# Waiter robot for hire

**Who needs it, and why**
- A rental firm leases robots to restaurants that are short of waiting staff. Units change hands often and are knocked, spilled on and moved by strangers.
- It wants a friendly standing figure that follows floor tape, carries one tray to a table, speaks to the guests and goes on.

**What it must do**
- Carry 10 kg, with the tray's surface 750 to 1,050 mm above the floor. The tray lifts off without tools for washing.
- Travel at 0.6 m/s and climb 1:12 ramps, fully loaded.
- Run 8 hours on a charge at an average of 50 W, from a 24 V supply.
- Let staff enter the table number on the robot.

**Limits**
- At most 700 mm wide, 1,550 mm tall and 70 kg empty.
- Slim at floor level, where feet and chair legs stand close.

**Safety and hard use**
- Emergency stop within 0.5 m from full speed, even downhill with a full tray. It holds on the ramp with the power off.
- Stay upright under a 100 N push from any side, 1 m above the floor.
- Keep spills away from the electrics.
- Batteries and damaged covers are changed on site with hand tools.

**Must fit**
- Magnetic tape 50 mm wide, laid in closed loops, and 125 kHz floor tags.
- Standard 22 mm panel controls.

**Business**
- 200 a year, mid-priced: cost matters, but so does a long hire life.
- The maker is a small robot builder. Local suppliers cast, mould, print, machine, form, cut, weld and coat metal and plastics, and assemble circuit boards.

## Design

**1. What the floor asks of the drives**

I size the drives at the mass limit: 70 kg plus 10 kg of food, or 785 N. On a 1:12 ramp with a rolling coefficient of 0.03, this needs 785 × (0.083 + 0.03) = 89 N. Pulling away at 0.3 m/s² adds 24 N, so the wheels must give 113 N.

**2. Six wheels, with the driven pair in the middle**

The robot steers by the speed difference of two 150 mm wheels, 400 mm apart, on its centre line. Four swivel castors stand 182 mm ahead of and behind the axle.

One castor behind the axle and one ahead would be cheaper. But the robot would tip over a line from wheel to castor only 135 mm from its centre, and a tall figure can't spare that.

Six rigid wheels fail at the foot of a ramp. The floor there falls 182 × tan 2.4° = 7.6 mm below the line between the castors, so the driven wheels would hang in the air. They therefore get 10 mm of sprung travel each way.

**3. A low pivot, so that braking unloads the wheels less**

Each gearmotor sits on a 6 mm steel swing arm, hinged 115 mm ahead of the axle and 35 mm above the floor. A driving or braking force changes the wheel's load by 35/115, or 30 %, of itself. A pivot at axle height would make that 65 %.

A coil spring of 3 mm wire gives about 1.7 N/mm × 49 mm = 83 N. Through the levers of 189 and 115 mm this puts about 136 N on the wheel, and the drive's own weight brings it to about 180 N. Wire of 2.8 mm would give only 150 N, and an emergency stop down the ramp would then need a grip of 0.35 instead of 0.28. Harder springs would lift the rear castors in that stop. They carry 102 N with a full tray, and 94 N of braking takes about 94 × 0.4 / 0.364 = 103 N off them. Of the 28 N that the driven wheels lose, about 13 N returns to the rear castors, so only about 12 N is left. On a floor with good grip, the brakes' full 160 N lifts them all the same, until the front rollers touch. An aluminium bar ties both arms into one cradle. The wheels rise together over a crest, yet still prop the robot against a push from the side.

**4. Motor, gearbox and shaft**

A 60 W brushless motor gives 0.19 N m. Through a 30:1 gearbox at 75 % efficiency, that is 4.3 N m at the wheel, or 115 N for the pair against the 113 N needed. At 3,000 rpm the robot would reach 0.78 m/s. The drivers hold the motors to 2,290 rpm, or 0.6 m/s, so that it can stop in time.

If the robot hangs on its two driven wheels, each carries about 375 N. This bends the 15 mm shaft at its collar by 375 × 32 mm, about 36 MPa. The supplier must confirm the gearbox bearings for this overhung load.

**5. Heavy batteries, put to work**

Eight hours at 50 W take 400 Wh. Two 12 V, 20 Ah lead-acid batteries in series hold 480 Wh. Lithium would be lighter, but the tray hangs 365 mm ahead of the axle and something must balance it. So 12 kg of batteries lie low, 163 mm behind the axle, on a steel bar of 230 × 80 × 40 mm that adds 5.8 kg.

**6. Stopping, and not falling over**

A spring-applied brake on each motor holds 0.2 N m, which is 80 N at the wheel and 160 N for the pair. The stop button opens the coils of two drive relays in series and the brake circuit. The brakes close even if a relay sticks.

Six rollers stand round the base, 2 mm off the floor, and catch a tilt. With a full tray I estimate the centre of mass at 400 mm high and 37 mm ahead of the axle. Braking then tips with 160 × 0.40 = 64 N m, while the weight holds with 750 × 0.17 = 128 N m about the front roller.

Without food, the batteries would draw the centre of mass 29 mm behind the axle, and a push of 91 N would tip the robot. So two 120 mm lengths of the counterweight's bar stand upright on the chassis, 152 mm ahead of the axle. This front ballast adds 6 kg and brings the centre of mass to 13 mm behind the axle.

**7. Arms that hold still**

Guests take their own dishes, so moving arms would add motors for no service. A full tray loads each shoulder with 98 × 0.365 / 2 = 18 N m. A 20 mm square steel tube with 2 mm walls carries this at about 25 MPa. Two dowels set each arm's angle and four M6 screws hold it, so a bent arm is exchanged as a unit.

The stainless tray has four pegs that drop into 10 mm holes in its carrier. It lifts straight out.

**8. A steel column inside a soft figure**

Two posts of 25 mm square tube stand 100 mm apart. The harness runs between them and two of the circuit boards screw across them; a single central tube would stand in the harness's way. A 100 N push at the shoulders, the full tray and the arms' own weight bend the column by about 124 N m. Half of that on each post gives about 63 MPa at its lowest rear hole.

**9. Covers for 200 sets a year**

Injection moulds for a 600 mm skirt would never pay back at this volume. Bending flat sheet metal can't make the double curves. The skirt, torso, head and arms are therefore vacuum-formed from ABS in halves and painted. Each half of a round body releases straight off its tool, and the seams lie at the sides.

The skirt's hem laps 18 mm over the steel plinth. The front skirt runs 14 mm up inside the chest, so a spill runs down the outside. The rear skirt ends below the back, so it comes off alone. A strip of soft foam, bonded inside the back's lower edge, lies on the skirt's rim and closes the joint.

**10. Finding the way, and wiring**

A 16-point magnetic bar hangs 25 mm above the floor, ahead of the axle, and a tag reader hangs under the chassis. Two infrared sensors look ahead from under the tray, and an ultrasonic one looks out low through the plinth. Nothing looks back, so the robot only drives forward, which the closed loops allow.

Motor leads have slack for the suspension. The trunk runs up the column through rubber grommets and hangs on a cable tie, not on its plugs. The leads of the two tray sensors run inside the arm tubes.

**How the pieces are made**
- Chassis, swing arms, brackets and plates: laser-cut and bent, mostly from two steel thicknesses, 6 and 2 mm. The thin sheet takes clinch nuts because it is too thin to tap.
- Posts, beam, arm tubes, axle tie, counterweight and front ballast: sawn from stock and drilled. The column is welded in a fixture.
- Pins, bushes, hubs, spring guides and pillars: turned.
- Plinth halves: rolled from sheet.
- Boards: assembled outside.
- Bought: motors, gearboxes, wheels, castors, batteries, drivers, sensors, touch panel, controls and tray.

**How it goes together**
1. Fit castors, floor sensors, rollers, counterweight and front ballast to the chassis.
2. Build each drive unit aside, slide it in from the side and add its spring. Fit the axle tie with both wheels on a level plate.
3. Add pillars, plinth, column, batteries and power board.
4. Bolt on the arms, then fit the controller and draw in the harness.
5. Close skirt and torso, then fit the hatch, head, tray carrier and tray.

For a battery change, six screws free the rear skirt. The fuse and two clamps follow.

**Check against the brief**
- 10 kg payload: to be tested. The arm tubes' 25 MPa and the posts' 63 MPa lie well under their steel's yield point of 235 MPa, but fatigue at welds and holes must still be worked out; the carrier and wrist joints need a load test.
- Tray height: met, 881 mm within 750 to 1,050 mm. Tray lifts off without tools: met.
- 0.6 m/s: met. The motors could reach 0.78 m/s, but their drivers hold them to 0.6 m/s for the emergency stop.
- 1:12 ramp: to be tested. At the mass limit the rated force suffices by only 2 N when pulling away. Driving presses the wheels down by 30 % of its force, so 113 N from about 394 N of wheel load needs a grip of 0.29, which a greasy floor may not give. If the wheels slip there, the tyres need a grippier compound.
- 24 V: met. 8 hours: to be tested. It uses 83 % of the batteries' rated energy, which also shortens their life. Such ratings usually assume 20 hours; in 8 the batteries give less, and less again with age. The supplier's discharge curves must show whether larger ones are needed.
- Width and height: met at 600 mm of 700 and 1,392 mm of 1,550. Mass: not shown yet. The estimated 66 kg, of which 6 kg is ballast for the push below, is only 4 kg under the limit, so the first robot must be weighed.
- Slim at floor level: met for feet, with a 480 mm plinth; missed for chair legs, which meet the skirt's full 600 mm. Question for the buyer: can the tape keep more than 300 mm away from chair legs? The wheels and batteries leave little room for a slimmer skirt.
- Emergency stop: to be tested; estimated at 0.18 m down the ramp, loaded, on a floor with good grip, once the brakes have closed. Their delay adds about 60 mm per 0.1 s, raises the grips below and must be measured. At the mass limit, stopping in 0.5 m there from 0.78 m/s would take 65 + 80 × 0.61 = 114 N, or a grip of 114 / (360 − 34) = 0.35. From 0.6 m/s it takes 65 + 80 × 0.36 = 94 N, or a grip of 94 / (360 − 28) = 0.28. Grease may leave less than that, so the stop must be tried on a greasy floor too, and the tyres changed if it slides too far.
- Holding on the ramp: the brakes suffice, with 160 N against 65 N at the mass limit. Facing downhill it also needs a grip of 0.19, which is to be tested.
- 100 N push: to be tested. Without the front ballast, the empty robot would tip at about 590 × 0.155 / 1.0 = 91 N. With it, leaning onto the rollers leaves about 162 mm between the centre of mass and the support line, so it tips at about 651 × 0.162 / 1.0 = 105 N. With a full tray, pushed forward and to one side, it has about 137 mm left and tips at 750 × 0.137 / 1.0 = 103 N. These margins are slim, so a push test must confirm them before release.
- Spills: to be tested. The rear waist joint butts and doesn't overlap. Only the foam seal inside the back's lower edge closes it. The hatch and the side seams have no seal in the model yet, and need one first.
- Site service: met for the batteries and the rear skirt. The other body covers also come off with hex keys, but in a set order. The tray carrier must come off before the chest, and the chest before the front skirt. The torso's collar stands 9 mm up inside the head, so the head's covers come off before the chest or the back.
- Tape, tags, 22 mm controls, table entry and speech: provided for; guidance and obstacle stops are to be tested.
- Cost: not costed. The processes suit 200 a year.
- Long hire life: not shown. Wear of gearboxes and castors must be worked out, and the covers need a knock test.

One more limit is the small castors. With 288 N on the front pair, a 3 mm cover strip takes about 288 × 0.54 = 156 N of the drives' 160 N peak, so tape must not cross door sills. Can the buyer's restaurants keep to that? If not, larger castors are needed.

design.py (build123d, millimetres) builds the pieces and their assembly, and ends with product, the parts list, where each made piece names the folder of its shop programs. Its other words: bodies: what moves as one, the first standing still; joins: how the copies of a body hold; joints: a tree, each at 0 in the pose drawn; stops: copies that meet at the end of a range; couples: gears, screws, belts and cables; rolls: how it runs on the floor; springs: their two ends; cables: drawn only; order: each copy with the way it comes from, and how far; show: about six seconds of the product at work; along: threaded on before the wire is fixed; in_place: wound, tied or threaded where it sits; carries: the load of its use; yearly: how many are made in a year; spec: the ratings, loads, sizes and flows of such a product; drives: what moves each axis; tools: tool points with their payload; unit: two parts of one bought reducer or screw. Part 1 of 4:

FILE: design.py
"""Tape-guided waitress robot: two driven wheels under a skirt, a steel frame, formed shells, fixed arms and one tray."""

import functools
from math import acos, atan2, copysign, cos, degrees, hypot, pi, radians, sin, tan

from build123d import *


# ---------------------------------------------------------------- the skin
# A profile is a start (r, z), a lean from upright (outward is plus), then straights (length,) and arcs (radius, lean at their end).
SKIRT = ((244.2, 72), 0, (21.2,), (5, 70), (27.8,), (40, -14), (2670, -26), (10,))  # it begins with an upright hem that laps over the plinth
TORSO = ((112, 652), 17, (290,), (290, 0), (280, -17), (72, -79), (600, -87), (8,), (12, 0), (12,))
WALL, SKIRT_WALL = 3, 4
SKULL_MORE = 0.2  # the skull is a deep draw, and is formed with a little more wall
HEM_Z, WAIST_Z, COLLAR_Z = 77, 668, 1170
WAIST_LAP = 14  # the front skirt runs on up inside the chest, so that what is spilt stays outside
WAIST_SEAL_R, WAIST_SEAL_H = 110, 8  # at the back, a foam seal closes the joint instead
SEAM = 0.12  # how far each trimmed edge stands back from what it meets
CHEST_HALF = 202.5  # the torso is trimmed flat beside the shoulders
HATCH_Y = 160  # and at the back, for the service hatch

PLINTH_R, PLINTH_T, PLINTH_Z, PLINTH_H = 240, 1.5, 20, 75
PLINTH_ARC = 179.8
NOTCH_ARC, NOTCH_H = 19.6, 56
STRAP_ARC, STRAP_H, STRAP_Z, STRAP_SCREW_TURN, STRAP_SCREW_INSET = 18, 54, 21, 3.5, 10  # a strap behind each seam closes the plinth to a ring

HEAD_HALF, HEAD_TOP, HEAD_MID, HEAD_BOTTOM = 149, 1392, 1277, 1147
HEAD_FULLNESS = (2.4, 2.15)  # above and below the widest line; 2 is an ellipse
HEAD_RIM_Z = 1161
HEAD_BACK, HEAD_BACK_FLAT = 135, 0.2  # depth behind the seam, and the share of the head's width and height that the flat at its back keeps
FACE_Y, FACE_Z, FACE_A, FACE_B, FACE_T = 106, 1290, 94, 79, 2
VISOR_A, VISOR_B, VISOR_BULGE = 85, 70, 17
EYE_X, EYE_Z, EYE_SIZE, EYE_DEPTH, EYE_WINDOW, DOT_PITCH = 42, 1280, 60, 13, 56, 3.5
HEART = ("..###....###..", ".#####..#####.", "##############", "##############", ".############.", "..##########..", "...########...", "....######....", ".....####.....", "......##......")

# An arm lies along its own x from the shoulder; its z points outward from the seam between its two shells.
SHOULDER_Z, ARM_TILT, ARM_LENGTH, ARM_SEAM_X, ARM_DRAFT = 1019, 28, 428, 226, 3
BLOCK_L, BLOCK_H, BLOCK_R, BLOCK_OUT, BLOCK_IN = 138, 104, 13, 38, 22
UPPER_H, UPPER_OUT, UPPER_IN = 52, 35, 8
ELBOW_AT, ELBOW_H, ELBOW_R, FOREARM_OUT, FOREARM_IN = 262, 64, 9, 47, 6
HAND_R, HAND_IN, ARM_EDGE = 48, 29, 4.5
CEMENT_GAP = 0.18  # between the two shells of an arm

TRAY_W, TRAY_D, TRAY_H, TRAY_R, TRAY_RIM, TRAY_SLOPE, TRAY_T = 420, 320, 36, 36, 10, 20, 0.7
TRAY_Y, TRAY_Z = -365, 880
PEG_D, PEG_L, PEG_AT, PEG_HOLE = 6, 12, (160, 60), 10  # four pegs under the tray drop into the carrier
WEIGHT_D, WEIGHT_H, WEIGHTS = 114, 55, ((-57, -312), (113, -332))
SENSOR_X, SENSOR_Y, SENSOR_SIZE, SENSOR_PITCH = 138, -470, (23, 30, 17), 14
LOW_SENSOR, LOW_SENSOR_Y, LOW_SCREW_X, LOW_SOCKET = (76, 14, 45), -233, 26, (20, -13)  # the black unit in the plinth's notch

# Each end of the scarf: its first angle from the front, its lift at the neck, how far its folds stand off the chest, and its hem.
SCARF_ROLL, SCARF_T, SCARF_STEP, SCARF_CORNER = 5, 1.2, 9, 6
SCARF_LEVELS = (1153.8, 1150.5, 1145, 1133, 1113, 1088, 1056, 1018)
SCARF_LEFT = (-66, 5.5, (4, 7, 4, 5, 9, 4, 7, 5, 11, 14, 12), ((-70, -30), (-104, -64), (-102, -122), (-92, -158), (-53, -202), (-12, -234), (15, -190), (38, -160), (46, -96), (24, -50)))
SCARF_RIGHT = (3, 3, (2, 2, 3, 8, 4, 9, 5, 4), ((16, -52), (24, -150), (62, -186), (84, -200), (104, -198), (119, -154), (127, -98), (112, -58), (68, -28)))
KNOT_TURN, KNOT_Z, KNOT_R = 16, 1151, 8

# ---------------------------------------------------------------- the running gear
PLATE, SHEET = 6, 2  # the two steel thicknesses
CLEAR = {3: 3.4, 4: 4.5, 5: 5.5, 6: 6.6, 8: 9}
PITCH = {3: 0.5, 4: 0.7, 5: 0.8, 6: 1, 8: 1.25}
CLINCH = {3: (4.2, 6.3, 1.5), 4: (5.4, 7.9, 2)}  # self-clinching nuts: hole, body, height
RIVET_HOLE, RIVET_HEAD_D, RIVET_HEAD_T, RIVET_L, RIVET_THREAD = 7, 10, 1, 10, 7  # rivet nut M5
SHELL_HOLE, SHELL_SCREW_FLANGE = 6, (9.4, 0.8)  # M4 to ISO 7380-2, with 1 mm to spare all round for the frame's scatter
CHASSIS_R, CHASSIS_Z = 232, 69
CHASSIS_TOP = CHASSIS_Z + PLATE
BAY_MOTOR, BAY_WHEEL, BAY_PLAY = 48, 84, 4  # half the widths of the notches that a drive unit slides into
CASTORS_AT = ((58, -182), (58, 182))  # as far fore and aft as they can stand: each wheel swivels 5 or more clear of the plinth, and of all else
CASTOR_HOLES, CASTOR_PLATE, CASTOR_D, CASTOR_TRAIL = 19, 3, 50, 16
# Six anti-tip feet stand round the plinth's edge. Each has a roller just off the floor, which also rides onto a ramp or a cover strip ahead of the castors.
ROLLERS_AT = ((0, -210), (0, 216), (-122, -176), (122, -176), (-122, 176), (122, 176))
ROLLER_D, ROLLER_W, ROLLER_GAP, ROLLER_CORE, ROLLER_COLLAR = 30, 11, 2, 14, 1
ROLLER_Z, ANTI_TIP_X = ROLLER_GAP + ROLLER_D / 2, ROLLER_W / 2 + ROLLER_COLLAR
ANTI_TIP_W, ANTI_TIP_EDGE, ANTI_TIP_SCREW = 24, 9, (-11, 6)

WHEEL_D, WHEEL_W, WHEEL_X, TREAD, WHEEL_WEB, WHEEL_BOLTS = 150, 40, 200, 12, 5, 26
AXLE_Z = WHEEL_D / 2
GEAR_SIZE, GEAR_L, MOTOR_L, GEAR_OFFSET, GEAR_BOLTS, GEAR_PILOT, RATIO = 80, 52, 55, 13, 47, 34, 30  # 80 mm frame, four holes on a 94 circle
GEAR_FACE_X, MOTOR_FLANGE, MOTOR_PILOT, MOTOR_SHAFT, BRAKE_D, BRAKE_L = 162, 8, 60, 8, 60, 20
SHAFT_D, SHAFT_L, SHAFT_COLLAR, KEY_W, KEY_L, KEY_AT = 15, 38, 6, 5, 25, 23  # shaft 15 h7, key DIN 6885 A 5 x 5 x 25
HUB_D, HUB_PLAY, HUB_L, HUB_FLANGE_D, HUB_FLANGE_T, HUB_PILOT, KEYWAY_TO = 30, 0.06, 33, 68, 8, 6, 9.8
HUB_WASHER_D, HUB_WASHER_BORE, HUB_WASHER_T = 25, 5.5, 4  # shaft-end washer GB/T 892 B25: it spans the bore, and clamps the hub against the shaft's collar
HUB_X = GEAR_FACE_X + SHAFT_COLLAR
WHEEL_SEAT_X = HUB_X + HUB_L - HUB_PILOT

# The pivot lies low, so that driving and braking change a wheel's load by less than a third of their force.
PIVOT_Y, PIVOT_Z, PIVOT_D, PIVOT_PLAY, PIVOT_EDGE = -115, 35, 10, 0.08, 15
# For level floors, and ramps up to 1:12. The wheels drop or rise 10; a ramp's foot or crest takes 7.5 of that.
SWING = (-5, 5)
# The axle tie makes one cradle of both swing arms: the wheels rise together over a crest, but neither gives way to a push from the side.
AXLE_TIE, AXLE_TIE_Z, AXLE_TIE_SCREW_Y, AXLE_TIE_THREAD, AXLE_TIE_EDGE = (2 * GEAR_FACE_X, 50, 12), 158, 18, 16, 11
EAR_X, EAR_H, EAR_REACH = 102, 30, 34  # the swing arm's inner ear, and how far the arm's nose stands ahead of the pivot
SWING_TOP, PILOT_PLAY = 146, 0.5
BUSH_D, BUSH_PRESS, BUSH_FLANGE_D, BUSH_FLANGE_T, END_PLAY = 14, 0.04, 20, 2, 0.5
FORK_X = (EAR_X + GEAR_FACE_X + PLATE) / 2
FORK_HALF = GEAR_FACE_X + PLATE + BUSH_FLANGE_T + END_PLAY - FORK_X
FORK_W, FORK_SCREWS = 36, (14, 9)
PIN_HEAD_D, PIN_HEAD_T, PIN_TAIL, CLIP_GROOVE_D, CLIP_GROOVE_W = 16, 3, 3, 8, 1.1  # groove for DIN 6799 - 8
PIN_GRIP = 2 * (FORK_HALF + PLATE) + END_PLAY
SPRING_X, SPRING_Y, TAB_Z, TAB_W, TAB_REACH, TAB_SLOT, TAB_SLOT_BEHIND = 134, 74, 100, 48, 23, (27, 13), 1
SPRING_WIRE, SPRING_D, SPRING_COILS, SPRING_FREE, SPRING_FITTED = 3, 42.4, 8, 107, 58  # 83 N, which with the drive's weight puts 180 N on the wheel
SPRING_Z = TAB_Z + PLATE
GUIDE_D, GUIDE_STOP_D, GUIDE_HEAD_D, GUIDE_HEAD_T, GUIDE_STOP_Z, BUFFER_H = 10, 22, 44, 5, 131.6, 8
GUIDE_SPIGOT_D, GUIDE_SPIGOT_H = 36, 4
GUIDE_L = SPRING_Z + SPRING_FITTED + GUIDE_HEAD_T - CHASSIS_TOP

BRACKET_TURNS = {"rear": (30, 52, 128, 150), "front": (30, 76, 104, 150)}  # on each half of plinth and skirt
BRACKET_W, BRACKET_FOOT_R, BRACKET_SCREW_R, BRACKET_SCREW_Y, BRACKET_TOP, HEM_SCREW_Z = 26, 210, 218, 6.5, 94, 86
BRACKET_LEG_R = ((PLINTH_R - PLINTH_T) ** 2 - (BRACKET_W / 2) ** 2) ** 0.5  # the leg's edges touch the plinth
WAIST_GAP, COLLAR_GAP = 0.4, 0.2  # between the middle of a flat finger and the hollow shell that its edges touch

BATTERY, BATTERY_Y, TERMINAL = (181, 77, 167), 163, (76, 25, 6)  # 12 V 20 Ah case
COUNTERWEIGHT, COUNTERWEIGHT_SCREW_X, COUNTERWEIGHT_THREADS = (230, 80, 40), 92, {8: 18, 4: 10}  # it offsets the tray's load, and lifts the batteries over the skirt's hem
BALLAST, BALLAST_AT, BALLAST_SCREW_X = (80, 40, 120), (117, -152), 24  # the same bar, upright ahead of the axle, steadies the empty robot against a push
PAN_Z = CHASSIS_TOP + COUNTERWEIGHT[2]
BATTERY_Z = PAN_Z + SHEET
PAN_LIP, PAN_LIP_HALF, PAN_SCREW_X, PAN_SCREW_Y, BATTERY_PLAY = 16, 75, 106, 28, 2
CLAMP_W, CLAMP_TIP_X, CLAMP_SCREW_Y, FUSE_SCREW_X, FUSE_FOOT = 44, 22, 10, 32, 4
PAD_X, PAD_L, PAD_T, PAD_SQUEEZE = 62, 50, 6, 1.8  # soft foam, which takes up the scatter of the batteries' sizes
LINER, LINER_Z = (40, 10, 3), (BATTERY_Z + 9, BATTERY_Z + 148)  # foam strips on the pan's lips and the clamps' legs
CLAMP_Z = BATTERY_Z + BATTERY[2] + PAD_T - PAD_SQUEEZE
DRIVER, DRIVER_X, DRIVER_Y, DRIVER_SCREW_Y = (54, 96, 26), 45, -134, 43
DRIVER_SOCKETS = (26, 6, -14)  # motor, supply, signals
BAR, BAR_Y, BAR_Z, BAR_SCREW_X, BAR_FOOT_SCREW = (140, 17, 30), -108, 25, 22, (15, -92)  # the guide bar's back, and its underside
READER, READER_Y, READER_SCREW = (76, 76, 36), 87, 31
BAR_THREAD, READER_THREAD, SENSOR_THREAD, EYE_THREAD = 10, 12, 8, 9  # depths of the tapped holes in the bought housings
CABLE_HOLES, GROMMET_HOLE = ((0, -64), (0, -178)), 20

# ---------------------------------------------------------------- the frame
PILLAR_AT, PILLAR_D, PILLAR_L, PILLAR_THREAD = 70, 20, 185, 18  # four M8 on a 140 square
FOOT_Z, FOOT_SIZE, FOOT_HOLE = CHASSIS_TOP + PILLAR_L, 164, 44
TUBE, TUBE_WALL, BEAM_WALL, TUBE_INSIDE_R, POST_X, SLIP = 25, 2, 3, 1, 50, 0.35
TUBE_R = TUBE_WALL + TUBE_INSIDE_R
POST_L = SHOULDER_Z - TUBE / 2 - FOOT_Z - PLATE
FLANGE_D, FLANGE_BOLTS, DOWELS, DOWEL_D, DOWEL_L, DOWEL_PLAY, DOWEL_WAY = 66, 25, ((-24, 0), (24, 0)), 5, 16, 0.1, 7  # four M6 on a 50 circle; two dowels set the arm's angle
LEAD_HOLE, FLANGE_HOLE, BEAM_HOLE_D, BEAM_HOLE_X, VENT_HOLE = 13.5, 17, 14, 140, 10  # a sensor's lead passes with its plug on
SLEEVE_D, SLEEVE_BORE, SLEEVE_HOLE, SLEEVE_PROUD = 10, 6.4, 10.2, 1  # steel sleeves, longer than the thickest shell, carry the bolts' preload through it
FLANGE_IN = BLOCK_IN + SLEEVE_PROUD + PLATE
BEAM_L = 2 * (ARM_SEAM_X - FLANGE_IN)
WAIST_PLATE_Z, WAIST_R, WAIST_HOLE, SHELL_TAB_W, SHELL_TAB_TIP = 688, 87, 44, 16, 8
SKIRT_SCREW_Z, SKIRT_SCREW_TURNS = 650, (12, 168)
TORSO_SCREW_Z, TORSO_SCREW_TURNS = 708, (30, 150)
NECK_SCREW_Z, NECK_SCREW_TURNS, NECK_TAB_ROOT, NECK_PLATE_R = 1150.5, (50, 130), 11, 44
NECK_D, NECK_WALL, NECK_FOOT_D, NECK_TOP, NECK_FLANGE_D, NECK_BOLTS, NECK_BORE = 40, 2, 56, 1222, 76, 30, 28
NECK_SLOT, NECK_SLOT_Z = (36, 17), 1075  # the head's lead passes slot and bore with its plug on: JST VH, 4 poles, 16 x 10.5 over the latch
NECK_Z = SHOULDER_Z + TUBE / 2 + PLATE
# Lap tabs: length round the shell, height, and places on the front half and on the rear. Where both halves have them, neither edge can step in.
SEAM_TABS = {"skirt": (40, 60, (230, 570), (400,)), "torso": (40, 60, (760,), (880,))}
TAB_T, GLUE = 3, {"skirt": 0.25, "torso": 0.15}
# Steel tabs are bonded into the face shell, and the skull is screwed to them. Each kind: the radius that it is bent to, and its angles above the head's widest line.
HEAD_TABS = {"Head tab": (116, (-30, 25, 155, 210)), "Crown tab": (190, (70, 110))}
HEAD_TAB_W, HEAD_TAB_AHEAD, HEAD_TAB_BEHIND, HEAD_TAB_GAP, SEAM_SCREW_Y = 14, 32, 9, 0.4, 12  # lengths from the screw

CORE, CORE_Z = 20, 16.5
SADDLE_HALF, SADDLE_W, SADDLE_TOP, CORE_TAIL, ACCESS_HOLE = 36, 54, 33, 6, 12
WRIST_REACH, WRIST_W, WRIST_R, WRIST_SCREW, WRIST_HOLE, WRIST_LEAD = 24, 44, 38, (-22, 16), 6.2, 6
CORE_START, CORE_END = -SADDLE_HALF - PLATE - CORE_TAIL, ARM_LENGTH + WRIST_REACH
CARRIER_FRONT, CARRIER_BACK, CARRIER_LIP, CARRIER_WINDOW, CHEEK_FRONT = -460, -240, 16, (120, 130), -450
PADS_AT, PAD_SEAT = ((160, -480), (160, -258)), 14  # the front pads stand on tongues, near the tray's edge
CARRIER_HALF, CARRIER_Z = ARM_SEAM_X - HAND_IN - SLEEVE_PROUD, TRAY_Z - 3 - SHEET

HEAD_BASE_Z, HEAD_T = NECK_TOP + PLATE, 3
EYE_WALL_Y, EYE_WALL_TOP, EYE_SCREW_Z, FACE_POSTS = -92, 1345, 22, ((-45, 1335), (45, 1335), (-26, 1243), (26, 1243))
SPEAKER_X, SPEAKER_Y, SPEAKER_Z, SPEAKER_SIZE, SPEAKER_SCREW, SPEAKER_HOLE, SPEAKER_FLANGE = 105, 30, 1272, 52, 21, 40, 3
SOUND_D, SOUND_R = 3, 7
SKULL_SCREW_X, TAIL_W, TAIL_START = 10, 36, 96
VOICE_Y = 62

# ---------------------------------------------------------------- boards and controls
BOARD, VOICE_BOARD, BOARD_R, BOARD_T, BOARD_INSET, STANDOFF, STANDOFF_D = (120, 90), (76, 50), 3, 1.6, 5, 8, 4.2
POWER_Z, POWER_PLATE, POWER_SCREW_Z = 375, (136, 132), 57
CONTROL_Z, CONTROL_SCREWS = 950, ((POST_X, 860), (80, SHOULDER_Z))
TIE_Z, TIE_R, TIE_W, TIE_T, TIE_SLOT, TONGUE_HALF = 800, 16, 4.8, 1.2, (3, 8), 26  # the harness hangs on a cable tie, not on its plugs
HATCH_POSTS, HATCH_POST_D, HATCH_POST_THREAD = ((70, 893), (108, 1058)), 10, 12
PLATES_Y = TUBE / 2 + RIVET_HEAD_T
HATCH_POST_L = HATCH_Y - PLATES_Y - SHEET
PANEL_Z, PANEL_BEZEL, PANEL_BODY, PANEL_SCREW = 1018, (196, 126, 8), (172, 106, 28), (92, 57)
BUTTONS, BUTTON_HOLE = ((40, 915), (25, 862)), 22.3  # hole to IEC 60947-5-1
LOOP_Z, LOOP_LANES = 735, ((70, 97), (92, 80))  # the hatch's leads hang in loops, so that it comes 150 off with all plugged in
# The middles of the boards' sockets, in each board's own x and y.
POWER_PLUGS = {"battery": (-42, -35), "switch": (-42, 35), "charger": (-20, -35), "buttons": (8, 36), "logic": (34, 37), "right": (6, -35), "left": (30, -35), "right brake": (53, -17), "left brake": (53, -5)}
CONTROL_PLUGS = {"power": (-35, -38), "right": (-9, -38), "left": (10, -38), "bar": (27, -38), "reader": (42, -38), "low sensor": (50, -22),
                 "right sensor": (-38, 38), "head": (-14, 38), "panel": (12, 38), "left sensor": (38, 38)}
VOICE_PLUGS = {"trunk": (0, -19), "left eye": (-18, -19), "right eye": (18, -19), "left": (-31, 0), "right": (31, 0)}


# ---------------------------------------------------------------- helpers
LOW = (Align.CENTER, Align.CENTER, Align.MIN)
HIGH = (Align.CENTER, Align.CENTER, Align.MAX)
SIDES = (-1, 1)
UP, DOWN, FRONT, BACK = (0, 0, 1), (0, 0, -1), (0, -1, 0), (0, 1, 0)


def facing(point, way):
    """A place whose z axis points along way."""
    return Location(Plane(point, z_dir=way))


def corners(x, y):
    return [(a * x, b * y) for b in SIDES for a in SIDES]


def ring_of(radius, count, start=45):
    return [(radius * cos(radians(start + 360 * k / count)), radius * sin(radians(start + 360 * k / count))) for k in range(count)]


def meridian(profile, inset=0):
    """A profile's edges in the XZ plane, inset below the outer surface."""
    (r, z), lean, *steps = profile
    out = lambda a: Vector(cos(radians(a)), 0, -sin(radians(a)))
    point, edges = Vector(r, 0, z) - out(lean) * inset, []
    for size, *end in steps:
        if end:
            radius = copysign(size, lean - end[0]) - inset
            edges.append(Edge.make_three_point_arc(*(point + (out(a) - out(lean)) * radius for a in (lean, (lean + end[0]) / 2, end[0]))))
            lean = end[0]
        else:
            edges.append(Edge.make_line(point, point + Vector(sin(radians(lean)), 0, cos(radians(lean))) * size))
        point = edges[-1] @ 1
    return edges


def wall_section(profile, wall):
    outer, inner = meridian(profile), meridian(profile, wall)
    return Face(Wire([*outer, *inner, Edge.make_line(outer[0] @ 0, inner[0] @ 0), Edge.make_line(outer[-1] @ 1, inner[-1] @ 1)]))


@functools.cache
def spot(profile, z):
    """Radius and lean of the outer surface at a height."""
    edge = next(e for e in meridian(profile) if (e @ 1).Z >= z)
    low, high = 0, 1
    while high - low > 1e-7:
        middle = (low + high) / 2
        low, high = (middle, high) if (edge @ middle).Z < z else (low, middle)
    return (edge @ low).X, degrees(atan2((edge % low).X, (edge % low).Z))


def seat(profile, z, turn):
    """A place on the outer surface, turn degrees round from +x; its z axis points out of the shell."""
    r, lean = spot(profile, z)
    return Rot(0, 0, turn) * Pos(r, 0, z) * Rot(0, 90 + lean, 0)


def strip(points, t):
    """The section of a bent sheet whose middle runs through points; the inside radius is one thickness."""
    points = [Vector(*p) for p in points]
    ways = [(b - a).normalized() for a, b in zip(points, points[1:])]
    left = [Vector(-w.Y, w.X) * (t / 2) for w in ways]
    mitres = [left[0], *((a + b) / (1 + u.dot(v)) for a, b, u, v in zip(left, left[1:], ways, ways[1:])), left[-1]]
    face = Face(Wire.make_polygon([*(p - m for p, m in zip(points, mitres)), *reversed([p + m for p, m in zip(points, mitres)])]))
    for p, m, u, v in zip(points[1:], mitres[1:], ways, ways[1:]):
        for side in SIDES:
            face = face.fillet_2d(t if side * u.cross(v).Z > 0 else 2 * t, [face.vertices().sort_by_distance(p + m * side)[0]])
    return face


def head_oval(y, half, top, mid, bottom, fullness):
    """One section of the head."""
    points = []
    for k in range(32):
        c, s = cos(k * pi / 16 + pi / 2), sin(k * pi / 16 + pi / 2)
        n, high = (fullness[0], top - mid) if s > 0 else (fullness[1], mid - bottom)
        reach = (abs(c) ** n + abs(s) ** n) ** (-1 / n)
        points.append((half * c * reach, y, mid + high * s * reach))
    return Wire([Edge.make_spline(points, periodic=True, parameters=list(range(33)))])


@functools.cache
def face_body(inset=0):
    """The head from its seam (y = 0) to just past the face, along +y."""
    last = acos(FACE_A / HEAD_HALF)

    def row(t):
        f = (1 - cos(t)) / (1 - cos(last))
        brow = (f + f**3) / 2
        return FACE_Y * sin(t) / sin(last), HEAD_HALF * cos(t), HEAD_TOP + (FACE_Z + FACE_B - HEAD_TOP) * brow, HEAD_BOTTOM + (FACE_Z - FACE_B - HEAD_BOTTOM) * f, f

    sections = []
    for k in range(-1, 10):
        (y, half, top, bottom, f), near = row(last * k / 8), row(last * k / 8 + 0.001)
        side, above, below = (inset * hypot(1, (b - a) / (near[0] - y)) for a, b in zip((half, top, bottom), near[1:]))
        sections.append(head_oval(y, half - side, top - above, HEAD_MID + (FACE_Z - HEAD_MID) * f, bottom + below, [n + (2 - n) * f for n in HEAD_FULLNESS]))
    return Solid.make_loft(sections)


@functools.cache
def skull_body(inset=0):
    """The head from its seam to the flat at its back."""
    last = acos(HEAD_BACK_FLAT)
    rows = [((HEAD_BACK - inset) * sin(last * k / 10) / sin(last), cos(last * k / 10)) for k in range(-1, 11)]
    return Solid.make_loft([head_oval(y, (HEAD_HALF - inset) * s, HEAD_MID + (HEAD_TOP - inset - HEAD_MID) * s, HEAD_MID, HEAD_MID - (HEAD_MID - HEAD_BOTTOM - inset) * s, HEAD_FULLNESS) for y, s in rows])


def skull_point(turn, y):
    """A point on the skull's outside, turn degrees above the widest line and y behind the seam."""
    c, s = cos(radians(turn)), sin(radians(turn))
    n, high = (HEAD_FULLNESS[0], HEAD_TOP - HEAD_MID) if s > 0 else (HEAD_FULLNESS[1], HEAD_MID - HEAD_BOTTOM)
    reach = (abs(c) ** n + abs(s) ** n) ** (-1 / n) * (1 - (1 - HEAD_BACK_FLAT**2) * (y / HEAD_BACK) ** 2) ** 0.5
    return Vector(HEAD_HALF * c * reach, y, HEAD_MID + high * s * reach)


def skull_seats(*tabs):
    """The places of the screws along the seam; z points out of the shell, and x toward the back."""
    seats = []
    for turn in [turn for tab in tabs for turn in HEAD_TABS[tab][1]]:
        point = skull_point(turn, SEAM_SCREW_Y)
        back, around = skull_point(turn, SEAM_SCREW_Y + 0.01) - point, skull_point(turn + 0.01, SEAM_SCREW_Y) - point
        seats.append(Location(Plane(point, x_dir=back.normalized(), z_dir=back.cross(around).normalized())))
    return seats


def visor_body(inset=0):
    """A shallow oval dome on z = 0: an arc turned about an axis along x. It reaches far below its rim, down to that axis."""
    long, short = ((half**2 + VISOR_BULGE**2) / (2 * VISOR_BULGE) for half in (VISOR_A, VISOR_B))
    axis_z, reach = VISOR_BULGE - short, VISOR_A * 1.3 / long
    arc = [Vector((long - inset) * sin(a), 0, VISOR_BULGE - long + (long - inset) * cos(a)) for a in (-reach, 0, reach)]
    rim = [Edge.make_three_point_arc(*arc), *Wire.make_polygon([arc[2], (arc[2].X, 0, axis_z), (arc[0].X, 0, axis_z), arc[0]], close=False).edges()]
    axis = Axis((0, 0, axis_z), (1, 0, 0))
    return Solid.revolve(Face(Wire(rim)).rotate(axis, -60), 120, axis)


def arm_plan(part, inset):
    """The side view of one part of the arm, at the seam."""
    with BuildSketch() as plan:
        if part == "block":
            RectangleRounded(BLOCK_L - 2 * inset, BLOCK_H - 2 * inset, BLOCK_R - inset)
        elif part == "upper":
            with Locations((ELBOW_AT / 2 + 20, 0)):
                RectangleRounded(ELBOW_AT - 2 * inset, UPPER_H - 2 * inset, BLOCK_R - inset)
        elif part == "hand":
            with Locations((ARM_LENGTH, 0)):
                Circle(HAND_R - 0.8 - inset)
        else:
            elbow = Vector(ELBOW_AT + ELBOW_R, ELBOW_H / 2 - ELBOW_R)
            small, large = ELBOW_R - inset, HAND_R - inset
            reach = Vector(ARM_LENGTH, 0) - elbow
            flare = atan2(reach.Y, reach.X) + acos((small - large) / reach.length)
            out = Vector(cos(flare), sin(flare))
            top = [Vector(ARM_LENGTH, 0) + out * large, elbow + out * small, elbow - (small, 0)]
            low = [Vector(p.X, -p.Y) for p in top]
            with BuildLine():
                ThreePointArc(low[0], (ARM_LENGTH + large, 0), top[0])
                Line(top[0], top[1])
                RadiusArc(top[1], top[2], -small)
                Line(top[2], low[2])
                RadiusArc(low[2], low[1], -small)
                Line(low[1], low[0])
            make_face()
    return plan.sketch.face()


def drafted(plan, height, edge):
    with BuildPart() as block:
        extrude(plan, height, dir=UP, taper=ARM_DRAFT)
        fillet(block.faces().sort_by(Axis.Z)[-1].edges(), edge)
    return block.part


@functools.cache
def arm_body(outer, inset=0):
    """Shoulder block, upper arm, forearm and hand on one side of the seam, standing on z = 0."""
    heights = {"block": BLOCK_OUT, "upper": UPPER_OUT, "forearm": FOREARM_OUT} if outer else {"block": BLOCK_IN, "upper": UPPER_IN, "forearm": FOREARM_IN, "hand": HAND_IN}
    with BuildPart() as body:
        for part, height in heights.items():
            add(drafted(arm_plan(part, inset), height - inset, ARM_EDGE - inset))
    return body.part


def arm_place(side):
    return Location(Plane((side * ARM_SEAM_X, 0, SHOULDER_Z), x_dir=(0, -cos(radians(ARM_TILT)), -sin(radians(ARM_TILT))), z_dir=(side, 0, 0)))


def scarf_end(start, root_lift, folds, hem):
    """One end of the scarf: thin sections that fan out from the neck over the chest, cut to its hem."""
    sections = []
    for k, fold in enumerate(folds):
        sides = []
        for extra in (0, SCARF_T):
            lifts = [root_lift + (fold - root_lift) * sin(i * pi / 12) + extra for i in range(len(SCARF_LEVELS))]
            sides.append(Edge.make_spline([(seat(TORSO, z, 0) * Pos(0, 0, lift)).position for z, lift in zip(SCARF_LEVELS, lifts)]))
        under, over = sides
        sections.append(Wire([under, Edge.make_line(under @ 1, over @ 1), over, Edge.make_line(over @ 0, under @ 0)]).rotate(Axis.Z, start + k * SCARF_STEP - 90))
    with BuildPart() as end:
        add(Solid.make_loft(sections))
        with BuildSketch(Plane((0, 0, SCARF_LEVELS[0]), x_dir=(1, 0, 0), z_dir=(0, -1, 1))) as outline:
            Polygon(*hem, align=None)
            fillet(outline.vertices(), SCARF_CORNER)
        extrude(amount=200, both=True, mode=Mode.INTERSECT)
    return end.part


def tab_line(profile, wall, screw_z, gap, plate_z, root_r):
    """The middle line (r, z) of a plate's finger whose bent tip lies inside a shell, under a screw."""
    under = seat(profile, screw_z, 0) * Pos(0, 0, -wall - gap - SHEET / 2)
    hole, along = under.position, under.x_axis.direction
    knee = hole + along * ((plate_z - hole.Z) / along.Z)
    tip = hole + (hole - knee).normalized() * SHELL_TAB_TIP
    return [(root_r, plate_z), (knee.X, knee.Z), (tip.X, tip.Z)]


def both_halves(turns):
    return [turn + half for half in (0, 180) for turn in turns]


def shell_seats(profile, z, turns):
    return [seat(profile, z, turn) for turn in turns]


def board_holes(size):
    return corners(size[0] / 2 - BOARD_INSET, size[1] / 2 - BOARD_INSET)


def mirrored(points):
    return [(side * x, y) for x, y in points for side in SIDES]


def wrist_holes():
    return [(ARM_LENGTH + WRIST_SCREW[0], side * WRIST_SCREW[1]) for side in SIDES]


def wrist_screws():
    """(y, z) of the two screws in each hand."""
    return [tuple((arm_place(1) * Pos(x, y, 0)).position)[1:] for x, y in wrist_holes()]


def sound_holes():
    return [(SPEAKER_Y + y, SPEAKER_Z + z) for y, z in [(0, 0), *ring_of(SOUND_R, 6, 0), *ring_of(2 * SOUND_R, 12, 0)]]


def bracket_turns():
    return [turn + about for half, about in (("rear", 0), ("front", 180)) for turn in BRACKET_TURNS[half]]


def bracket_feet():
    return [Rot(0, 0, turn) * Pos(BRACKET_SCREW_R, side * BRACKET_SCREW_Y, 0) for turn in bracket_turns() for side in SIDES]


def anti_tip_places():
    """On the floor under each roller. The foot's leg stands outboard of it; at the front, clear of the low sensor's lead."""
    return [Pos(x, y, 0) * Rot(0, 0, 0 if (x or y) > 0 else 180) for x, y in ROLLERS_AT]


def anti_tip_holes():
    return [(ANTI_TIP_SCREW[0], side * ANTI_TIP_SCREW[1]) for side in SIDES]


def anti_tip_screws():
    return [place * Pos(x, y, 0) for place in anti_tip_places() for x, y in anti_tip_holes()]


def pan_holes():
    return corners(PAN_SCREW_X, PAN_SCREW_Y) + corners(PAN_SCREW_X, CLAMP_SCREW_Y)


def ballast_screws():
    x, y = BALLAST_AT
    return mirrored([(x + side * BALLAST_SCREW_X, y) for side in SIDES])


# ---------------------------------------------------------------- formed shells; each half is built on the +y side of its seam
def trim_box(half, depth, low, high):
    """What is left of a formed half after trimming."""
    return Solid.make_box(2 * half, depth - 2 * SEAM, high - low, Plane((-half, SEAM, low)))


def skirt_seats(half):
    return shell_seats(SKIRT, HEM_SCREW_Z, BRACKET_TURNS[half]) + shell_seats(SKIRT, SKIRT_SCREW_Z, SKIRT_SCREW_TURNS)


def skirt_half(half, top):
    with BuildPart() as skirt:
        revolve(wall_section(SKIRT, SKIRT_WALL), Axis.Z, 180)
        add(trim_box(350, 350, HEM_Z, top), mode=Mode.INTERSECT)
        with Locations(*skirt_seats(half)):
            Cylinder(SHELL_HOLE / 2, 3 * SKIRT_WALL, mode=Mode.SUBTRACT)
    return skirt.part


def make_front_skirt():
    return skirt_half("front", WAIST_Z + WAIST_LAP)


def make_rear_skirt():
    """It ends under the back's edge, so it comes off by itself for the batteries and fuses."""
    return skirt_half("rear", WAIST_Z - SEAM)


def torso_seats():
    return shell_seats(TORSO, TORSO_SCREW_Z, TORSO_SCREW_TURNS) + shell_seats(TORSO, NECK_SCREW_Z, NECK_SCREW_TURNS)


def torso_half(depth):
    with BuildPart() as torso:
        revolve(wall_section(TORSO, WALL), Axis.Z, 180)
        add(trim_box(CHEST_HALF, depth, WAIST_Z + SEAM, COLLAR_Z), mode=Mode.INTERSECT)
        with Locations(*torso_seats()):
            Cylinder(SHELL_HOLE / 2, 3 * WALL, mode=Mode.SUBTRACT)
    return torso.part


def make_chest():
    return torso_half(2 * HATCH_Y)


def make_back():
    return torso_half(HATCH_Y)


def make_waist_seal():
    """Bonded inside the back's lower edge, and drawn as the rear skirt's rim squeezes it."""
    low, high = WAIST_Z - SEAM, WAIST_Z + WAIST_SEAL_H
    outside = [(r - WALL / cos(radians(lean)) - GLUE["torso"], z) for z in (low, high) for r, lean in [spot(TORSO, z)]]
    with BuildPart() as seal:
        with BuildSketch(Plane.XZ):
            Polygon((WAIST_SEAL_R, low), *outside, (WAIST_SEAL_R, high), align=None)
        revolve(axis=Axis.Z, revolution_arc=180)
        add(trim_box(CHEST_HALF, HATCH_Y, low - 1, high + 1), mode=Mode.INTERSECT)
    return seal.part


def make_face_shell():
    with BuildPart() as shell:
        add(face_body())
        add(trim_box(2 * HEAD_HALF, FACE_Y, HEAD_RIM_Z, HEAD_TOP + 10), mode=Mode.INTERSECT)
        add(face_body(WALL), mode=Mode.SUBTRACT)
    return shell.part


def make_skull_shell():
    with BuildPart() as shell:
        add(skull_body())
        add(trim_box(2 * HEAD_HALF, 2 * HEAD_BACK, HEAD_RIM_Z, HEAD_TOP + 10), mode=Mode.INTERSECT)
        add(skull_body(WALL), mode=Mode.SUBTRACT)
        with Locations(*[facing((side * SKULL_SCREW_X, HEAD_BACK, HEAD_MID), BACK) for side in SIDES]):
            Cylinder(CLEAR[4] / 2, 3 * WALL, mode=Mode.SUBTRACT)
        with Locations(*skull_seats(*HEAD_TABS)):  # behind the seam
            Cylinder(SHELL_HOLE / 2, 3 * WALL, mode=Mode.SUBTRACT)
        with BuildSketch(Plane.YZ):  # sound holes at the ears
            with Locations(*sound_holes()):
                Circle(SOUND_D / 2)
        extrude(amount=2 * HEAD_HALF, both=True, mode=Mode.SUBTRACT)
    return shell.part


def make_visor():
    with BuildPart() as visor:
        add(visor_body())
        split(bisect_by=Plane.XY.offset(SEAM))
        add(visor_body(WALL), mode=Mode.SUBTRACT)
    return visor.part


def make_outer_arm_shell():
    with BuildPart() as shell:
        add(arm_body(True))
        add(arm_body(True, WALL), mode=Mode.SUBTRACT)
        split(bisect_by=Plane.XY.offset(CEMENT_GAP / 2))
        with Locations(*ring_of(FLANGE_BOLTS, 4)):  # a straight driver reaches the shoulder's screws through these
            Cylinder(ACCESS_HOLE / 2, BLOCK_OUT, align=LOW, mode=Mode.SUBTRACT)
    return shell.part


def make_inner_arm_shell():
    with BuildPart() as shell:
        add(arm_body(False))
        add(arm_body(False, WALL), mode=Mode.SUBTRACT)
        split(bisect_by=Plane.XY.offset(CEMENT_GAP / 2))
        with BuildSketch():
            with Locations(*ring_of(FLANGE_BOLTS, 4), *wrist_holes()):
                Circle(SLEEVE_HOLE / 2)
            with Locations(*DOWELS):
                Circle(DOWEL_WAY / 2)
            with Locations((0, 0), (ARM_LENGTH + WRIST_LEAD, 0)):
                Circle(LEAD_HOLE / 2)
        extrude(amount=HAND_IN, mode=Mode.SUBTRACT)
    return shell.part


def tab_radius(shell):
    """The radius across the seam that a lap tab is bent to, on its outside."""
    profile, wall = {"skirt": (SKIRT, SKIRT_WALL), "torso": (TORSO, WALL)}[shell]
    _, _, front, rear = SEAM_TABS[shell]
    return min(r / cos(radians(lean)) for r, lean in (spot(profile, z) for z in front + rear)) - wall - GLUE[shell]


def arc_strip(radius, thickness, height, arc):
    """A strip that is rolled about z, from +x on."""
    with BuildPart() as rolled:
        with BuildSketch(Plane.XZ):
            with Locations((radius - thickness / 2, height / 2)):
                Rectangle(thickness, height)
        revolve(axis=Axis.Z, revolution_arc=arc)
    return rolled.part


def tab_size(shell):
    length, height, *_ = SEAM_TABS[shell]
    return tab_radius(shell), TAB_T, height, degrees(length / tab_radius(shell))


def make_skirt_tab():
    return arc_strip(*tab_size("skirt"))


def make_torso_tab():
    return arc_strip(*tab_size("torso"))


def strip_seat(radius, turn, z):
    """A place on the outside of a rolled strip; z points outward, and x on along the strip."""
    return Rot(0, 0, turn) * Location(Plane((radius, 0, z), x_dir=BACK, z_dir=(1, 0, 0)))


def nut_strip(size, seats):
    """A rolled strip with holes for clinch nuts."""
    with BuildPart() as rolled:
        add(arc_strip(*size))
        with Locations(*seats):
            Cylinder(CLINCH[4][0] / 2, 3 * SHEET, mode=Mode.SUBTRACT)
    return rolled.part


def head_tab(tab):
    """Its size, and the seat of its screw."""
    radius = HEAD_TABS[tab][0]
    return (radius, SHEET, HEAD_TAB_W, degrees((HEAD_TAB_AHEAD + HEAD_TAB_BEHIND) / radius)), [strip_seat(radius, degrees(HEAD_TAB_AHEAD / radius), HEAD_TAB_W / 2)]


def make_head_tab():
    return nut_strip(*head_tab("Head tab"))


def make_crown_tab():
    return nut_strip(*head_tab("Crown tab"))


def plinth_strap():
    """Its size, and the seats of its screws."""
    radius = PLINTH_R - PLINTH_T
    return (radius, SHEET, STRAP_H, STRAP_ARC), [strip_seat(radius, STRAP_ARC / 2 - STRAP_SCREW_TURN, z) for z in (STRAP_SCREW_INSET, STRAP_H - STRAP_SCREW_INSET)]


def make_plinth_strap():
    """Half of it is welded inside the rear plinth; the front plinth is screwed to the other half."""
    return nut_strip(*plinth_strap())


def plinth_seats(half):
    holes = [(turn, HEM_SCREW_Z) for turn in BRACKET_TURNS[half]]
    if half == "front":
        holes += [(turn, STRAP_Z + z) for turn in (STRAP_SCREW_TURN, 180 - STRAP_SCREW_TURN) for z in (STRAP_SCREW_INSET, STRAP_H - STRAP_SCREW_INSET)]
    return [strip_seat(PLINTH_R, turn - (180 - PLINTH_ARC) / 2, z - PLINTH_Z) for turn, z in holes]


def plinth_half(half):
    with BuildPart() as plinth:
        add(arc_strip(PLINTH_R, PLINTH_T, PLINTH_H, PLINTH_ARC))
        with Locations(*plinth_seats(half)):
            Cylinder(SHELL_HOLE / 2, 4 * PLINTH_T, mode=Mode.SUBTRACT)
        if half == "front":
            add(arc_strip(PLINTH_R + 1, PLINTH_T + 2, NOTCH_H, NOTCH_ARC).rotate(Axis.Z, (PLINTH_ARC - NOTCH_ARC) / 2), mode=Mode.SUBTRACT)
    return plinth.part


def make_front_plinth():
    return plinth_half("front")


def make_rear_plinth():
    return plinth_half("rear")


# ---------------------------------------------------------------- chassis and suspension
def make_chassis():
    brake_end, arm_face = GEAR_FACE_X - GEAR_L - MOTOR_L - BRAKE_L - BAY_PLAY, GEAR_FACE_X - BAY_PLAY
    with BuildPart() as chassis:
        with BuildSketch() as outline:
            Circle(CHASSIS_R)
            with Locations((0, LOW_SENSOR_Y)):  # a nose for the low sensor
                RectangleRounded(LOW_SENSOR[0] - 4, LOW_SENSOR[1] - 4, 2)
                Rectangle(LOW_SENSOR[0] - 4, LOW_SENSOR[1], align=(Align.CENTER, Align.MIN))
            for side in SIDES:
                for start, half in ((brake_end, BAY_MOTOR), (arm_face, BAY_WHEEL)):
                    with Locations((side * (start + CHASSIS_R / 2), 0)):
                        Rectangle(CHASSIS_R, 2 * half, mode=Mode.SUBTRACT)
            fillet([v for v in outline.vertices() if 1 < abs(v.Y) < BAY_WHEEL + 1], 4)
        extrude(amount=PLATE)
        with BuildSketch():
            with Locations(*mirrored(CASTORS_AT)), Locations(*corners(CASTOR_HOLES, CASTOR_HOLES)):
                Circle(5 / 2)
            with Locations(*mirrored([(FORK_X, PIVOT_Y)])), Locations(*corners(*FORK_SCREWS)):
                Circle(CLEAR[5] / 2)
            with Locations((0, DRIVER_Y)), Locations(*corners(DRIVER_X, DRIVER_SCREW_Y)):
                Circle(4 / 2)
            with Locations((0, READER_Y)), Locations(*corners(READER_SCREW, READER_SCREW)):
                Circle(CLEAR[4] / 2)
            with Locations(*mirrored([(LOW_SCREW_X, LOW_SENSOR_Y)])):
                Circle(CLEAR[3] / 2)
            with Locations(*[foot.position for foot in bracket_feet()], *mirrored([BAR_FOOT_SCREW]), *[screw.position for screw in anti_tip_screws()]):
                Circle(4 / 2)
            with Locations(*mirrored([(SPRING_X, SPRING_Y)])):
                Circle(6 / 2)
            with Locations(*corners(PILLAR_AT, PILLAR_AT), *mirrored([(COUNTERWEIGHT_SCREW_X, BATTERY_Y)]), *ballast_screws()):
                Circle(CLEAR[8] / 2)
            with Locations(*CABLE_HOLES):
                Circle(GROMMET_HOLE / 2)
        extrude(amount=PLATE, mode=Mode.SUBTRACT)
    return chassis.part


def make_pivot_fork():
    """Stands on z = 0, and hangs the other way up under the chassis."""
    drop, x = CHASSIS_Z - PIVOT_Z, FORK_HALF + PLATE / 2
    with BuildPart() as fork:
        with BuildSketch(Plane.XZ):
            add(strip([(-x, drop + PIVOT_EDGE), (-x, PLATE / 2), (x, PLATE / 2), (x, drop + PIVOT_EDGE)], PLATE))
        extrude(amount=FORK_W / 2, both=True)
        fillet(fork.edges().filter_by(Axis.X).group_by(Axis.Z)[-1], 8)
        with Locations(*corners(*FORK_SCREWS)):
            Cylinder(5 / 2, PLATE, align=LOW, mode=Mode.SUBTRACT)
        with Locations(facing((0, 0, drop), (1, 0, 0))):
            Cylinder(PIVOT_D / 2, 3 * FORK_HALF, mode=Mode.SUBTRACT)
    return fork.part


def make_right_swing_arm():
    """Built where it works, as it stands on a level floor."""
    x, nose, half = GEAR_FACE_X + PLATE / 2, PIVOT_Y - EAR_REACH - PLATE / 2, GEAR_SIZE / 2 + 2
    low, gear_z, tail, knee = PIVOT_Z - PIVOT_EDGE, AXLE_Z + GEAR_OFFSET, SPRING_Y + TAB_W / 2, SPRING_Z + PLATE + 4
    high, relief, crest, crest_half = low + EAR_H, (tail - TAB_W - half) / 2, AXLE_TIE_Z + AXLE_TIE_EDGE, AXLE_TIE_SCREW_Y + AXLE_TIE_EDGE
    with BuildPart() as arm:
        with BuildSketch(Plane.XY.offset(low)):
            add(strip([(EAR_X + PLATE / 2, PIVOT_Y + PIVOT_EDGE), (EAR_X + PLATE / 2, nose), (x, nose), (x, PIVOT_Y)], PLATE))
        extrude(amount=EAR_H)
        with BuildSketch(Plane.YZ.offset(GEAR_FACE_X)) as side:
            Polygon((PIVOT_Y, low), (-2 * half, low), (-half, gear_z - half), (half, gear_z - half), (half, knee), (tail, knee),
                    (tail, SWING_TOP), (half + 2 * relief, SWING_TOP), (crest_half, crest), (-crest_half, crest), (-BAY_WHEEL, high), (PIVOT_Y, high), align=None)
            fillet([v for v in side.vertices() if v.X > PIVOT_Y + 1 and abs(v.Y - knee) > 1], 6)
            with Locations((half + relief, knee)):  # a round root beside the spring's tab
                Circle(relief, mode=Mode.SUBTRACT)
            with Locations((0, gear_z)), Locations(*ring_of(GEAR_BOLTS, 4)):
                Circle(CLEAR[5] / 2, mode=Mode.SUBTRACT)
            with Locations(*mirrored([(AXLE_TIE_SCREW_Y, AXLE_TIE_Z)])):
                Circle(CLEAR[6] / 2, mode=Mode.SUBTRACT)
            with Locations((0, AXLE_Z)):
                Circle((GEAR_PILOT + PILOT_PLAY) / 2, mode=Mode.SUBTRACT)
        extrude(amount=PLATE)
        with BuildSketch(Plane.XZ.offset(-SPRING_Y)):
            add(strip([(SPRING_X - TAB_REACH, TAB_Z + PLATE / 2), (x, TAB_Z + PLATE / 2), (x, knee + 2)], PLATE))
        extrude(amount=TAB_W / 2, both=True)
        with BuildSketch(Plane.XY.offset(TAB_Z)):  # the tab moves back as it drops, and forward as it rises
            with Locations((SPRING_X, SPRING_Y + TAB_SLOT_BEHIND)):
                SlotOverall(*TAB_SLOT, rotation=90)
        extrude(amount=PLATE, mode=Mode.SUBTRACT)
        with Locations(facing((FORK_X, PIVOT_Y, PIVOT_Z), (1, 0, 0))):
            Cylinder(BUSH_D / 2, 3 * FORK_HALF, mode=Mode.SUBTRACT)
    return arm.part


def make_left_swing_arm():
    with BuildPart() as arm:
        add(make_right_swing_arm())
        mirror(about=Plane.YZ, mode=Mode.REPLACE)
    return arm.part


def axle_tie_holes():
    """The mouths of its threads; their z axes point into the bar."""
    return [facing((x, y, 0), (-x, 0, 0)) for y, x in corners(AXLE_TIE_SCREW_Y, AXLE_TIE[0] / 2)]


def make_axle_tie():
    """Its screws are tightened with the chassis on its castors and both wheels on a level plate."""
    with BuildPart() as bar:
        Box(*AXLE_TIE)
        with Locations(*axle_tie_holes()):
            Cylinder(6 / 2, AXLE_TIE_THREAD, align=LOW, mode=Mode.SUBTRACT)
            Cylinder((6 - PITCH[6]) / 2, AXLE_TIE_THREAD + 4 * PITCH[6], align=LOW, mode=Mode.SUBTRACT)
    return bar.part


def turned(outline):
    """A round piece about z from its half section (r, z)."""
    with BuildPart() as piece:
        with BuildSketch(Plane.XZ):
            Polygon(*outline, align=None)
        revolve(axis=Axis.Z)
    return piece.part


def bush_outline():
    bore, seat_r, flange = PIVOT_D / 2, (BUSH_D + BUSH_PRESS) / 2, BUSH_FLANGE_D / 2
    return [(bore + 0.3, PLATE), (seat_r - 0.4, PLATE), (seat_r, PLATE - 0.4), (seat_r, 0), (flange, 0), (flange, -BUSH_FLANGE_T), (bore + 0.3, -BUSH_FLANGE_T), (bore, 0.3 - BUSH_FLANGE_T), (bore, PLATE - 0.3)]


def make_pivot_bush():
    return turned(bush_outline())

def make_pivot_pin():
    length = PIN_GRIP + CLIP_GROOVE_W + PIN_TAIL
    with BuildPart() as pin:
        Cylinder(PIN_HEAD_D / 2, PIN_HEAD_T, align=HIGH)
        Cylinder((PIVOT_D - PIVOT_PLAY) / 2, length, align=LOW)
        ends = pin.faces().sort_by(Axis.Z)
        chamfer(ends[0].edges() + ends[-1].edges(), 0.6)
        with BuildSketch(Plane.XY.offset(PIN_GRIP)):
            Circle(PIVOT_D)
            Circle(CLIP_GROOVE_D / 2, mode=Mode.SUBTRACT)
        extrude(amount=CLIP_GROOVE_W, mode=Mode.SUBTRACT)
    return pin.part


def make_spring_guide():
    """A sleeve on an M6 screw: its head seats and centres the spring, its collar backs the buffer that ends the wheel's rise."""
    with BuildPart() as guide:
        Cylinder(GUIDE_D / 2, GUIDE_L, align=LOW)
        with Locations((0, 0, GUIDE_L)):
            Cylinder(GUIDE_STOP_D / 2, GUIDE_L + CHASSIS_TOP - GUIDE_STOP_Z, align=HIGH)
            Cylinder(GUIDE_SPIGOT_D / 2, GUIDE_HEAD_T + GUIDE_SPIGOT_H, align=HIGH)
            Cylinder(GUIDE_HEAD_D / 2, GUIDE_HEAD_T, align=HIGH)
        ends = guide.faces().sort_by(Axis.Z)
        chamfer(ends[0].edges() + ends[-1].edges(), 0.6)
        Cylinder(CLEAR[6] / 2, GUIDE_L, align=LOW, mode=Mode.SUBTRACT)
    return guide.part


def ring(outside, inside, height):
    with BuildPart() as piece:
        Cylinder(outside / 2, height, align=LOW)
        Cylinder(inside / 2, height, align=LOW, mode=Mode.SUBTRACT)
    return piece.part


def make_spring():
    return ring(SPRING_D, SPRING_D - 2 * SPRING_WIRE, SPRING_FITTED)


def make_hub():
    with BuildPart() as hub:
        Cylinder((HUB_D - HUB_PLAY) / 2, HUB_L, align=LOW)
        with Locations((0, 0, HUB_L - HUB_PILOT)):
            Cylinder(HUB_FLANGE_D / 2, HUB_FLANGE_T, align=HIGH)
        Cylinder(SHAFT_D / 2, HUB_L, align=LOW, mode=Mode.SUBTRACT)
        ends = hub.faces().sort_by(Axis.Z)
        chamfer(ends[0].edges() + ends[-1].edges(), 0.5)
        with Locations((KEYWAY_TO / 2, 0, 0)):
            Box(KEYWAY_TO, KEY_W, HUB_L, align=LOW, mode=Mode.SUBTRACT)
        with Locations(*ring_of(WHEEL_BOLTS, 4)):
            Cylinder(6 / 2, HUB_L, align=LOW, mode=Mode.SUBTRACT)
    return hub.part


def spacer(d, length, thread, depth):
    """A round post with a blind thread in each end."""
    with BuildPart() as post:
        Cylinder(d / 2, length, align=LOW)
        chamfer(post.edges().filter_by(GeomType.CIRCLE), 0.5)
        with Locations(Pos(0, 0, 0), Pos(0, 0, length) * Rot(180, 0, 0)):
            Cylinder(thread / 2, depth, align=LOW, mode=Mode.SUBTRACT)
            Cylinder((thread - PITCH[thread]) / 2, depth + 4 * PITCH[thread], align=LOW, mode=Mode.SUBTRACT)
    return post.part


def make_pillar():
    return spacer(PILLAR_D, PILLAR_L, 8, PILLAR_THREAD)


def make_hatch_post():
    return spacer(HATCH_POST_D, HATCH_POST_L, 4, HATCH_POST_THREAD)


def make_anti_tip_foot():
    """Hangs under the chassis, about the middle of its roller. The roller meets a level floor only if the robot tilts."""
    x, z = ANTI_TIP_X + PLATE / 2, CHASSIS_Z - PLATE / 2
    with BuildPart() as foot:
        with BuildSketch(Plane.XZ):
            add(strip([(ANTI_TIP_SCREW[0] - ANTI_TIP_EDGE, z), (x, z), (x, ROLLER_Z - ANTI_TIP_EDGE)], PLATE))
        extrude(amount=ANTI_TIP_W / 2, both=True)
        fillet(foot.edges().filter_by(Axis.X).group_by(Axis.Z)[0], 8)
        with Locations(*anti_tip_holes()):
            Cylinder(CLEAR[4] / 2, CHASSIS_Z, align=LOW, mode=Mode.SUBTRACT)
        with Locations(facing((x, 0, ROLLER_Z), (1, 0, 0))):
            Cylinder(6 / 2, PLATE, mode=Mode.SUBTRACT)
    return foot.part


def make_skirt_bracket():
    """Stands on the chassis along +x. Its leg is welded inside the plinth, and carries the nut for the skirt's hem."""
    leg = BRACKET_LEG_R - SHEET / 2
    with BuildPart() as bracket:
        with BuildSketch(Plane.XZ):
            add(strip([(BRACKET_FOOT_R, CHASSIS_TOP + SHEET / 2), (leg, CHASSIS_TOP + SHEET / 2), (leg, BRACKET_TOP)], SHEET))
        extrude(amount=BRACKET_W / 2, both=True)
        with Locations(*[(BRACKET_SCREW_R, side * BRACKET_SCREW_Y, CHASSIS_TOP) for side in SIDES]):
            Cylinder(CLEAR[4] / 2, SHEET, align=LOW, mode=Mode.SUBTRACT)
        with Locations(facing((leg, 0, HEM_SCREW_Z), (1, 0, 0))):
            Cylinder(CLINCH[4][0] / 2, 2 * SHEET, mode=Mode.SUBTRACT)
    return bracket.part


def counterweight_holes():
    """Each thread's size, and the places of its mouths; their z axes point into the bar."""
    return {8: [Pos(x, y, 0) for x, y in mirrored([(COUNTERWEIGHT_SCREW_X, 0)])], 4: [facing((x, y, COUNTERWEIGHT[2]), DOWN) for x, y in pan_holes()]}


def make_counterweight():
    with BuildPart() as bar:
        Box(*COUNTERWEIGHT, align=LOW)
        for d, mouths in counterweight_holes().items():
            with Locations(*mouths):
                Cylinder(d / 2, COUNTERWEIGHT_THREADS[d], align=LOW, mode=Mode.SUBTRACT)
                Cylinder((d - PITCH[d]) / 2, COUNTERWEIGHT_THREADS[d] + 4 * PITCH[d], align=LOW, mode=Mode.SUBTRACT)
    return bar.part


def make_front_ballast():
    with BuildPart() as bar:
        Box(*BALLAST, align=LOW)
        with Locations(*mirrored([(BALLAST_SCREW_X, 0)])):
            Cylinder(8 / 2, COUNTERWEIGHT_THREADS[8], align=LOW, mode=Mode.SUBTRACT)
            Cylinder((8 - PITCH[8]) / 2, COUNTERWEIGHT_THREADS[8] + 4 * PITCH[8], align=LOW, mode=Mode.SUBTRACT)
    return bar.part


def make_battery_pan():
    lip = BATTERY[1] + BATTERY_PLAY + SHEET / 2
    with BuildPart() as pan:
        with BuildSketch():
            RectangleRounded(*COUNTERWEIGHT[:2], 3)
        extrude(amount=SHEET)
        with BuildSketch(Plane.YZ):
            add(strip([(-lip, SHEET / 2 + PAN_LIP), (-lip, SHEET / 2), (lip, SHEET / 2), (lip, SHEET / 2 + PAN_LIP)], SHEET))
        extrude(amount=PAN_LIP_HALF, both=True)
        with Locations(*pan_holes()):
            Cylinder(CLEAR[4] / 2, SHEET, align=LOW, mode=Mode.SUBTRACT)
    return pan.part


def make_battery_clamp():
    """Stands on the pan, and holds down one end of both batteries."""
    leg, top = BATTERY[0] / 2 + BATTERY_PLAY + SHEET / 2, CLAMP_Z - BATTERY_Z + SHEET / 2
    with BuildPart() as clamp:
        with BuildSketch(Plane.XZ):
            add(strip([(COUNTERWEIGHT[0] / 2, SHEET / 2), (leg, SHEET / 2), (leg, top), (CLAMP_TIP_X, top)], SHEET))
        extrude(amount=CLAMP_W / 2, both=True)
        with Locations(*[(PAN_SCREW_X, side * CLAMP_SCREW_Y) for side in SIDES]):
            Cylinder(CLEAR[4] / 2, SHEET, align=LOW, mode=Mode.SUBTRACT)
        with Locations((FUSE_SCREW_X, 0, top)):
            Cylinder(CLINCH[4][0] / 2, 2 * SHEET, mode=Mode.SUBTRACT)
    return clamp.part


def foam(length, width, thickness):
    with BuildPart() as pad:
        with BuildSketch():
            RectangleRounded(length, width, 4)
        extrude(amount=thickness)
    return pad.part


def make_battery_pad():
    return foam(PAD_L, CLAMP_W - 6, PAD_T)


def make_battery_liner():
    return foam(*LINER)


def make_bar_bracket():
    """Hangs under the chassis; its slots set the guide bar's height."""
    y, z = BAR_Y + SHEET / 2, CHASSIS_Z - SHEET / 2
    with BuildPart() as bracket:
        with BuildSketch(Plane.YZ):
            add(strip([(BAR_FOOT_SCREW[1] + 9, z), (y, z), (y, BAR_Z + 3)], SHEET))
        extrude(amount=BAR_SCREW_X + 10, both=True)
        with Locations(*[(x, at, z) for x, at in mirrored([BAR_FOOT_SCREW])]):
            Cylinder(CLEAR[4] / 2, 2 * SHEET, mode=Mode.SUBTRACT)
        with BuildSketch(Plane.XZ.offset(-y)):
            with Locations(*mirrored([(BAR_SCREW_X, BAR_Z + BAR[2] / 2)])):
                SlotCenterToCenter(8, CLEAR[4], rotation=90)
        extrude(amount=SHEET, both=True, mode=Mode.SUBTRACT)
    return bracket.part


# ---------------------------------------------------------------- the welded column
def make_column_foot():
    with BuildPart() as foot:
        with BuildSketch():
            RectangleRounded(FOOT_SIZE + 6, FOOT_SIZE, 12)
            with Locations(*corners(PILLAR_AT, PILLAR_AT)):
                Circle(CLEAR[8] / 2, mode=Mode.SUBTRACT)
            Circle(FOOT_HOLE / 2, mode=Mode.SUBTRACT)
        extrude(amount=PLATE)
    return foot.part
